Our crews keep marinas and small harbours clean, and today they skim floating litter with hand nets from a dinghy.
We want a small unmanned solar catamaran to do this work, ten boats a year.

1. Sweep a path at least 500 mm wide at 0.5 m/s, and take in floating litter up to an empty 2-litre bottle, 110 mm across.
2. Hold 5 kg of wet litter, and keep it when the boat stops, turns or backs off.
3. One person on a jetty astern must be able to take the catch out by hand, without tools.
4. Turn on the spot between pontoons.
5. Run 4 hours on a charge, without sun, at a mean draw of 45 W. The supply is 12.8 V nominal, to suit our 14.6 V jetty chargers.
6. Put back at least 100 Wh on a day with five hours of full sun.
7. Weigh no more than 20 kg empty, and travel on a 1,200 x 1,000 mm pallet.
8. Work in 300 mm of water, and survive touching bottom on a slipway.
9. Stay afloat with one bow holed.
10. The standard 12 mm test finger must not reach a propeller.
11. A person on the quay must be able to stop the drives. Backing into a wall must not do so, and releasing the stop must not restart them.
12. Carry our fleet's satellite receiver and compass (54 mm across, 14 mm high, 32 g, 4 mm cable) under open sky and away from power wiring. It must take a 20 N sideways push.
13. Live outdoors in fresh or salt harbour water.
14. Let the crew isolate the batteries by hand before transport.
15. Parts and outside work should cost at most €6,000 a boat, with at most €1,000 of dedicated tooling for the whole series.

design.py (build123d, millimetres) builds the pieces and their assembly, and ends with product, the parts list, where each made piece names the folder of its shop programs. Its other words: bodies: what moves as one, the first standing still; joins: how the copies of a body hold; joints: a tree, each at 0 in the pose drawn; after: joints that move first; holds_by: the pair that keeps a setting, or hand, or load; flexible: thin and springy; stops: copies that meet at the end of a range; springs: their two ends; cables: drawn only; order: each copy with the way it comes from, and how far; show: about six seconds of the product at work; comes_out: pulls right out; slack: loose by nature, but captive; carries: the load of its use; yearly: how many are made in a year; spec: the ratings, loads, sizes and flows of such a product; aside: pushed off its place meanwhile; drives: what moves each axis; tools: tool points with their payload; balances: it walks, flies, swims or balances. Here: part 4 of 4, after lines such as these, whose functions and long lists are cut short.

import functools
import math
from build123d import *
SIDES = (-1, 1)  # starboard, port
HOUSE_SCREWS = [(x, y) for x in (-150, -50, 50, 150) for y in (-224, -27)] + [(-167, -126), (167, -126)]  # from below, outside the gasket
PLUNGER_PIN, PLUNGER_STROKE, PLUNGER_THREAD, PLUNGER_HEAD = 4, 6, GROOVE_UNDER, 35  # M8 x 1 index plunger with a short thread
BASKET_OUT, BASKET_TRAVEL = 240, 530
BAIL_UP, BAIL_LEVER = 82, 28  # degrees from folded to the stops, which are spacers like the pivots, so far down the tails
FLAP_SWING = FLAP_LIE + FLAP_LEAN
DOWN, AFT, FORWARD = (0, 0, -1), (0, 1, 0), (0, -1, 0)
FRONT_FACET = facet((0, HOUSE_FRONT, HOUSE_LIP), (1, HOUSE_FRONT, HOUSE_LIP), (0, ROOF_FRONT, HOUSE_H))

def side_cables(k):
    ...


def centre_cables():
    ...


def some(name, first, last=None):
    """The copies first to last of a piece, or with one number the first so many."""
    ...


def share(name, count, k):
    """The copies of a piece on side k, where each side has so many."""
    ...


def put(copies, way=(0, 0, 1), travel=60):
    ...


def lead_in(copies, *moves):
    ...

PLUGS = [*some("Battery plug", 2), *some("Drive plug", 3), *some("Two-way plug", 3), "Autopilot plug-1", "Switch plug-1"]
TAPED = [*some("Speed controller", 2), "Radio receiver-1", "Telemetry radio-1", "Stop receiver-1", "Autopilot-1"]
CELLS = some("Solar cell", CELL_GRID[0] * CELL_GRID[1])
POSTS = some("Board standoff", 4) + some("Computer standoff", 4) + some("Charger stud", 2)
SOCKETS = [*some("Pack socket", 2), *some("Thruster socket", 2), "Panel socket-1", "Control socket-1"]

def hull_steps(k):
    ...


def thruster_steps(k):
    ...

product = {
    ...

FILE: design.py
    # Rails
    #   PACK   12.8 V: two matched LiFePO4 packs in parallel, each through its 25 A fuse and a cable of 2 x 2.5 and 2 x 0.34 mm2 to a plug under the floor,
    #          and inside to an XT60 plug. One pack alone carries full thrust. Pulling the two plugs, without tools, isolates the packs.
    #   DRIVE  12.8 V, 22 A, 30 A for a second: from PACK through the shunt and the 40 A relay, then through a 15 A breaker, an XT30 plug and 2 x 1.5 mm2
    #          to each 20 A speed controller. A breaker that a fouled propeller trips resets itself once the drives are disarmed, so the housing stays shut.
    #   LOGIC  12.8 V, 1 A: from PACK through a 3 A fuse and the main switch; it feeds the converter, the relay coil and the stop receiver.
    #   5 V    2 A: from the converter to the computer, the autopilot and the leak probes.
    #   3.3 V  10 mA: from 5 V, for the arming latch and the current amplifier. Every signal to and from the autopilot is at its level of 3.3 V.
    #   CHARGE 14.2 V, 4 A: 2 A from the panel (18 V, 1.7 A) through the solar charger, and 2 A from a 14.6 V shore charger through the stern socket
    #          and a diode that keeps the socket dead; through a 5 A fuse to PACK.
    # Loads and inputs
    #   Each thruster, 11 A, 15 A while it speeds up: its own 3 x AWG 16 cable along the rail to a socket in the floor, and inside to the MR30 plug of its speed
    #   controller, which takes its pulse from the autopilot. No brake, no encoder.
    #   Stop button: in series with the relay coil and the autopilot's enable transistor, by the 6 x 0.34 mm2 (AWG 22) control cable; it cuts both drives.
    #   It also clears a latch on the power board, which the autopilot reads: after its release the drives stay dead until the operator arms them anew.
    #   Stop receiver: its contact is in series with the stop button, so it cuts the drives and clears the latch in the same way.
    #   It is spliced into the control lead in the housing, which also feeds it from behind the main switch. Its aerial is in its case.
    #   Leak probes, three a hull in parallel: by the battery cable's signal cores to the power board, and through a divider to the autopilot with the current and voltage signals.
    #   Satellite receiver, radio receiver and telemetry radio: autopilot ports; each radio has a coaxial lead to its passive stub. Camera: USB to the computer.
    "cables": [*side_cables(0), *side_cables(1), *centre_cables()],
    "order": [
        hull_steps(0), hull_steps(1),
        {"put": ["@Starboard hull"]}, put(["Front beam-1", "Middle beam-1", "Aft beam-1"]), put(share("Beam screw", 6, 0)),
        put("@Port hull", DOWN), put(share("Beam screw", 6, 1)),
        lead_in(some("Rail", 2), (0, 0, -5), (0, 20, 0), (0, 0, -310)), put(some("Rail bolt", 4), travel=80),
        put(some("Rail washer", 4), DOWN, 300), put(some("Rail nut", 4), DOWN, 300),
        put(["Plunger body-1", "Plunger pin-1"]), put(["Plunger body-2", "Plunger pin-2"]),
        *thruster_steps(0), *thruster_steps(1),
        {"group": "housing", "steps": [
            {"put": ["Housing-1"]}, put(some("Housing insert", len(HOUSE_SCREWS)), DOWN), put(some("Mast insert", 4)),
            put("Camera window-1", tuple(FRONT_FACET.z_dir)), lead_in("Camera-1", (0, 40, 0), (0, 0, -110)),
            put(some("Antenna washer", 2)), put(some("Antenna", 2)), put(some("Antenna nut", 2), DOWN, 110),
            put("Vent washer-3", AFT), put("Vent-3", AFT), lead_in("Vent nut-3", (0, -13, 0), (0, 0, 8), (0, -40, 0), (0, 0, -60)),
            {"group": "mast foot", "steps": [{"put": ["Mast foot-1"]}, put("Mast grommet-1", DOWN)]},
            put("Mast seal-1"), put("@mast foot"), put(some("Mast screw", 4)), put("Mast tube-1"), put("Mast clamp screw-1", (1, 0, 0), 20),
            put("Mast dish-1"), put("Satellite receiver-1"), put("Housing gasket-1", DOWN)]},
        {"group": "floor", "steps": [
            {"put": ["Housing floor-1"]}, put(some("Floor nut", 4)), put(POSTS, DOWN),
            put(some("Large socket washer", 4) + some("Small socket washer", 2), DOWN), put(SOCKETS, DOWN), put(some("Large socket nut", 4) + some("Small socket nut", 2)),
            {"group": "board", "steps": [{"put": ["Power board-1"]}, put(PLUGS)]},
            put("@board"), put("Thermal pad-1"), put(["Solar charger-1", "Computer-1", *TAPED]), put([*some("Motor plug", 2), "Charger plug-1"]),
            put(some("Board screw", 4) + some("Computer screw", 4) + some("Charger nut", 2))]},
        put(some("Beam spacer", 12)), put("@floor"), put(some("Floor screw", 4), DOWN, 320),
        put(some("Foredeck", 2), travel=220), put(some("Sealing washer", 2)), put(some("Deck screw", 8) + some("Hatch screw", 2)),
        put(["Starboard aft deck-1", "Port aft deck-1"]), put(some("Aft deck screw", 12)), put(some("Edging", 2)),
        {"group": "switch face", "steps": [
            {"put": ["Switch face-1"]}, put(["Stop button-1", "Main switch-1", "Charge socket-1"], AFT),
            put(["Stop button nut-1", "Main switch nut-1", "Socket nut-1"], FORWARD)]},
        {"group": "switch box", "steps": [
            {"put": ["Switch box-1"]}, put(some("Box insert", 4), AFT), put("Gland washer-1", FORWARD), put("Gland-1", FORWARD), put("Gland nut-1", AFT, 70),
            put("Box gasket-1", AFT), put("@switch face", AFT), put(some("Face screw", 4), AFT)]},
        put(some("Beam spacer", 13, 14), AFT), put("@switch box", AFT), put(some("Box bolt", 2), AFT, 100), put(some("Box nut", 2), FORWARD),
        put(some("Cable saddle", 5)), put(some("Saddle screw", 5)),
        {"group": "panel", "steps": [
            {"put": ["Panel frame-1", "Panel seal-1", "Panel laminate-1", "Junction box-1", *CELLS]},
            put(some("Panel bracket", 4), DOWN),
            *[lead_in(share("Panel nut", 2, k), (0, 0, 8), (-s * 20, 0, 0), (0, 0, -50)) for k, s in enumerate(SIDES)], put(some("Panel bolt", 4), DOWN)]},
        put("@panel", travel=200), put(some("Bracket screw", 4) + some("Aft bracket screw", 4)),
        put("@housing", travel=120), put(some("Housing screw", len(HOUSE_SCREWS)), DOWN, 330),
        put([name.replace("socket", "plug") for name in SOCKETS], DOWN, 320), put(some("Cable saddle", 6, 9), DOWN, 320), put(some("Saddle screw", 6, 9), DOWN, 320),
        {"group": "spring", "steps": [{"put": ["Spring seat-1"]}, put("Flap spring-1", (-1, 0, 0))]},
        {"group": "flap", "steps": [
            {"put": ["Flap-1"]}, put("Flap bush-1", (-1, 0, 0)), put("Flap bush-2", (1, 0, 0)), put("@spring", AFT), put("Tie rod-1", (1, 0, 0), 420)]},
        {"group": "handle", "steps": [{"put": ["Basket handle-1"]}, *[put(f"Basket float-{k + 1}", (s, 0, 0), 150) for k, s in enumerate(SIDES)]]},
        {"group": "basket", "steps": [
            {"put": ["Basket pan-1"]}, put("Basket screen-1", AFT, 120), *[put(share("Screen rivet", 3, k), (s, 0, 0)) for k, s in enumerate(SIDES)],
            put("@flap", travel=200), put("Tie rod-2"), put("@handle", AFT, 120),
            *[put([f"{name} screw-{k + 1}" for name in ("Hinge", "Basket", "Handle")], (s, 0, 0)) for k, s in enumerate(SIDES)], put("Bail-1"),
            *[put(share(f"Bail {part}", 2, k), (-s, 0, 0)) for k, s in enumerate(SIDES) for part in ("spacer", "washer", "screw")],
            *[put(share("Basket nut", 2, k), (s, 0, 0)) for k, s in enumerate(SIDES)]]},
        {**put("@basket", AFT, 560), "aside": {pin: [0, 0, PLUNGER_STROKE] for pin in some("Plunger pin", 2)}},
    ],
    "show": [
        {"move": {"starboard propeller": 1080, "port propeller": 1080, "flap": FLAP_SWING}, "seconds": 1.2, "steady": True},
        {"move": {"starboard propeller": 360, "port propeller": 1800, "flap": 0}, "seconds": 0.8, "steady": True},
        {"move": {"starboard propeller": -360, "port propeller": 1080}, "seconds": 0.8, "steady": True},
        {"move": {"port lock": PLUNGER_STROKE}, "seconds": 0.3},
        {"move": {"basket slide": BASKET_OUT}, "seconds": 0.9},
        {"move": {"bail": BAIL_UP, "starboard lock": PLUNGER_STROKE}, "seconds": 0.6},
        {"move": {"basket slide": 480}, "seconds": 0.6},
        {"move": {"basket slide": 360, "bail": 0}, "seconds": 0.6},
        {"move": {"basket slide": 0}, "seconds": 0.8},
        {"move": {"starboard lock": 0, "port lock": 0}, "seconds": 0.3},
    ],
    "spec": {"grams": 15000, "volts": 12.8, "watts": 45, "run_hours": 4},
}
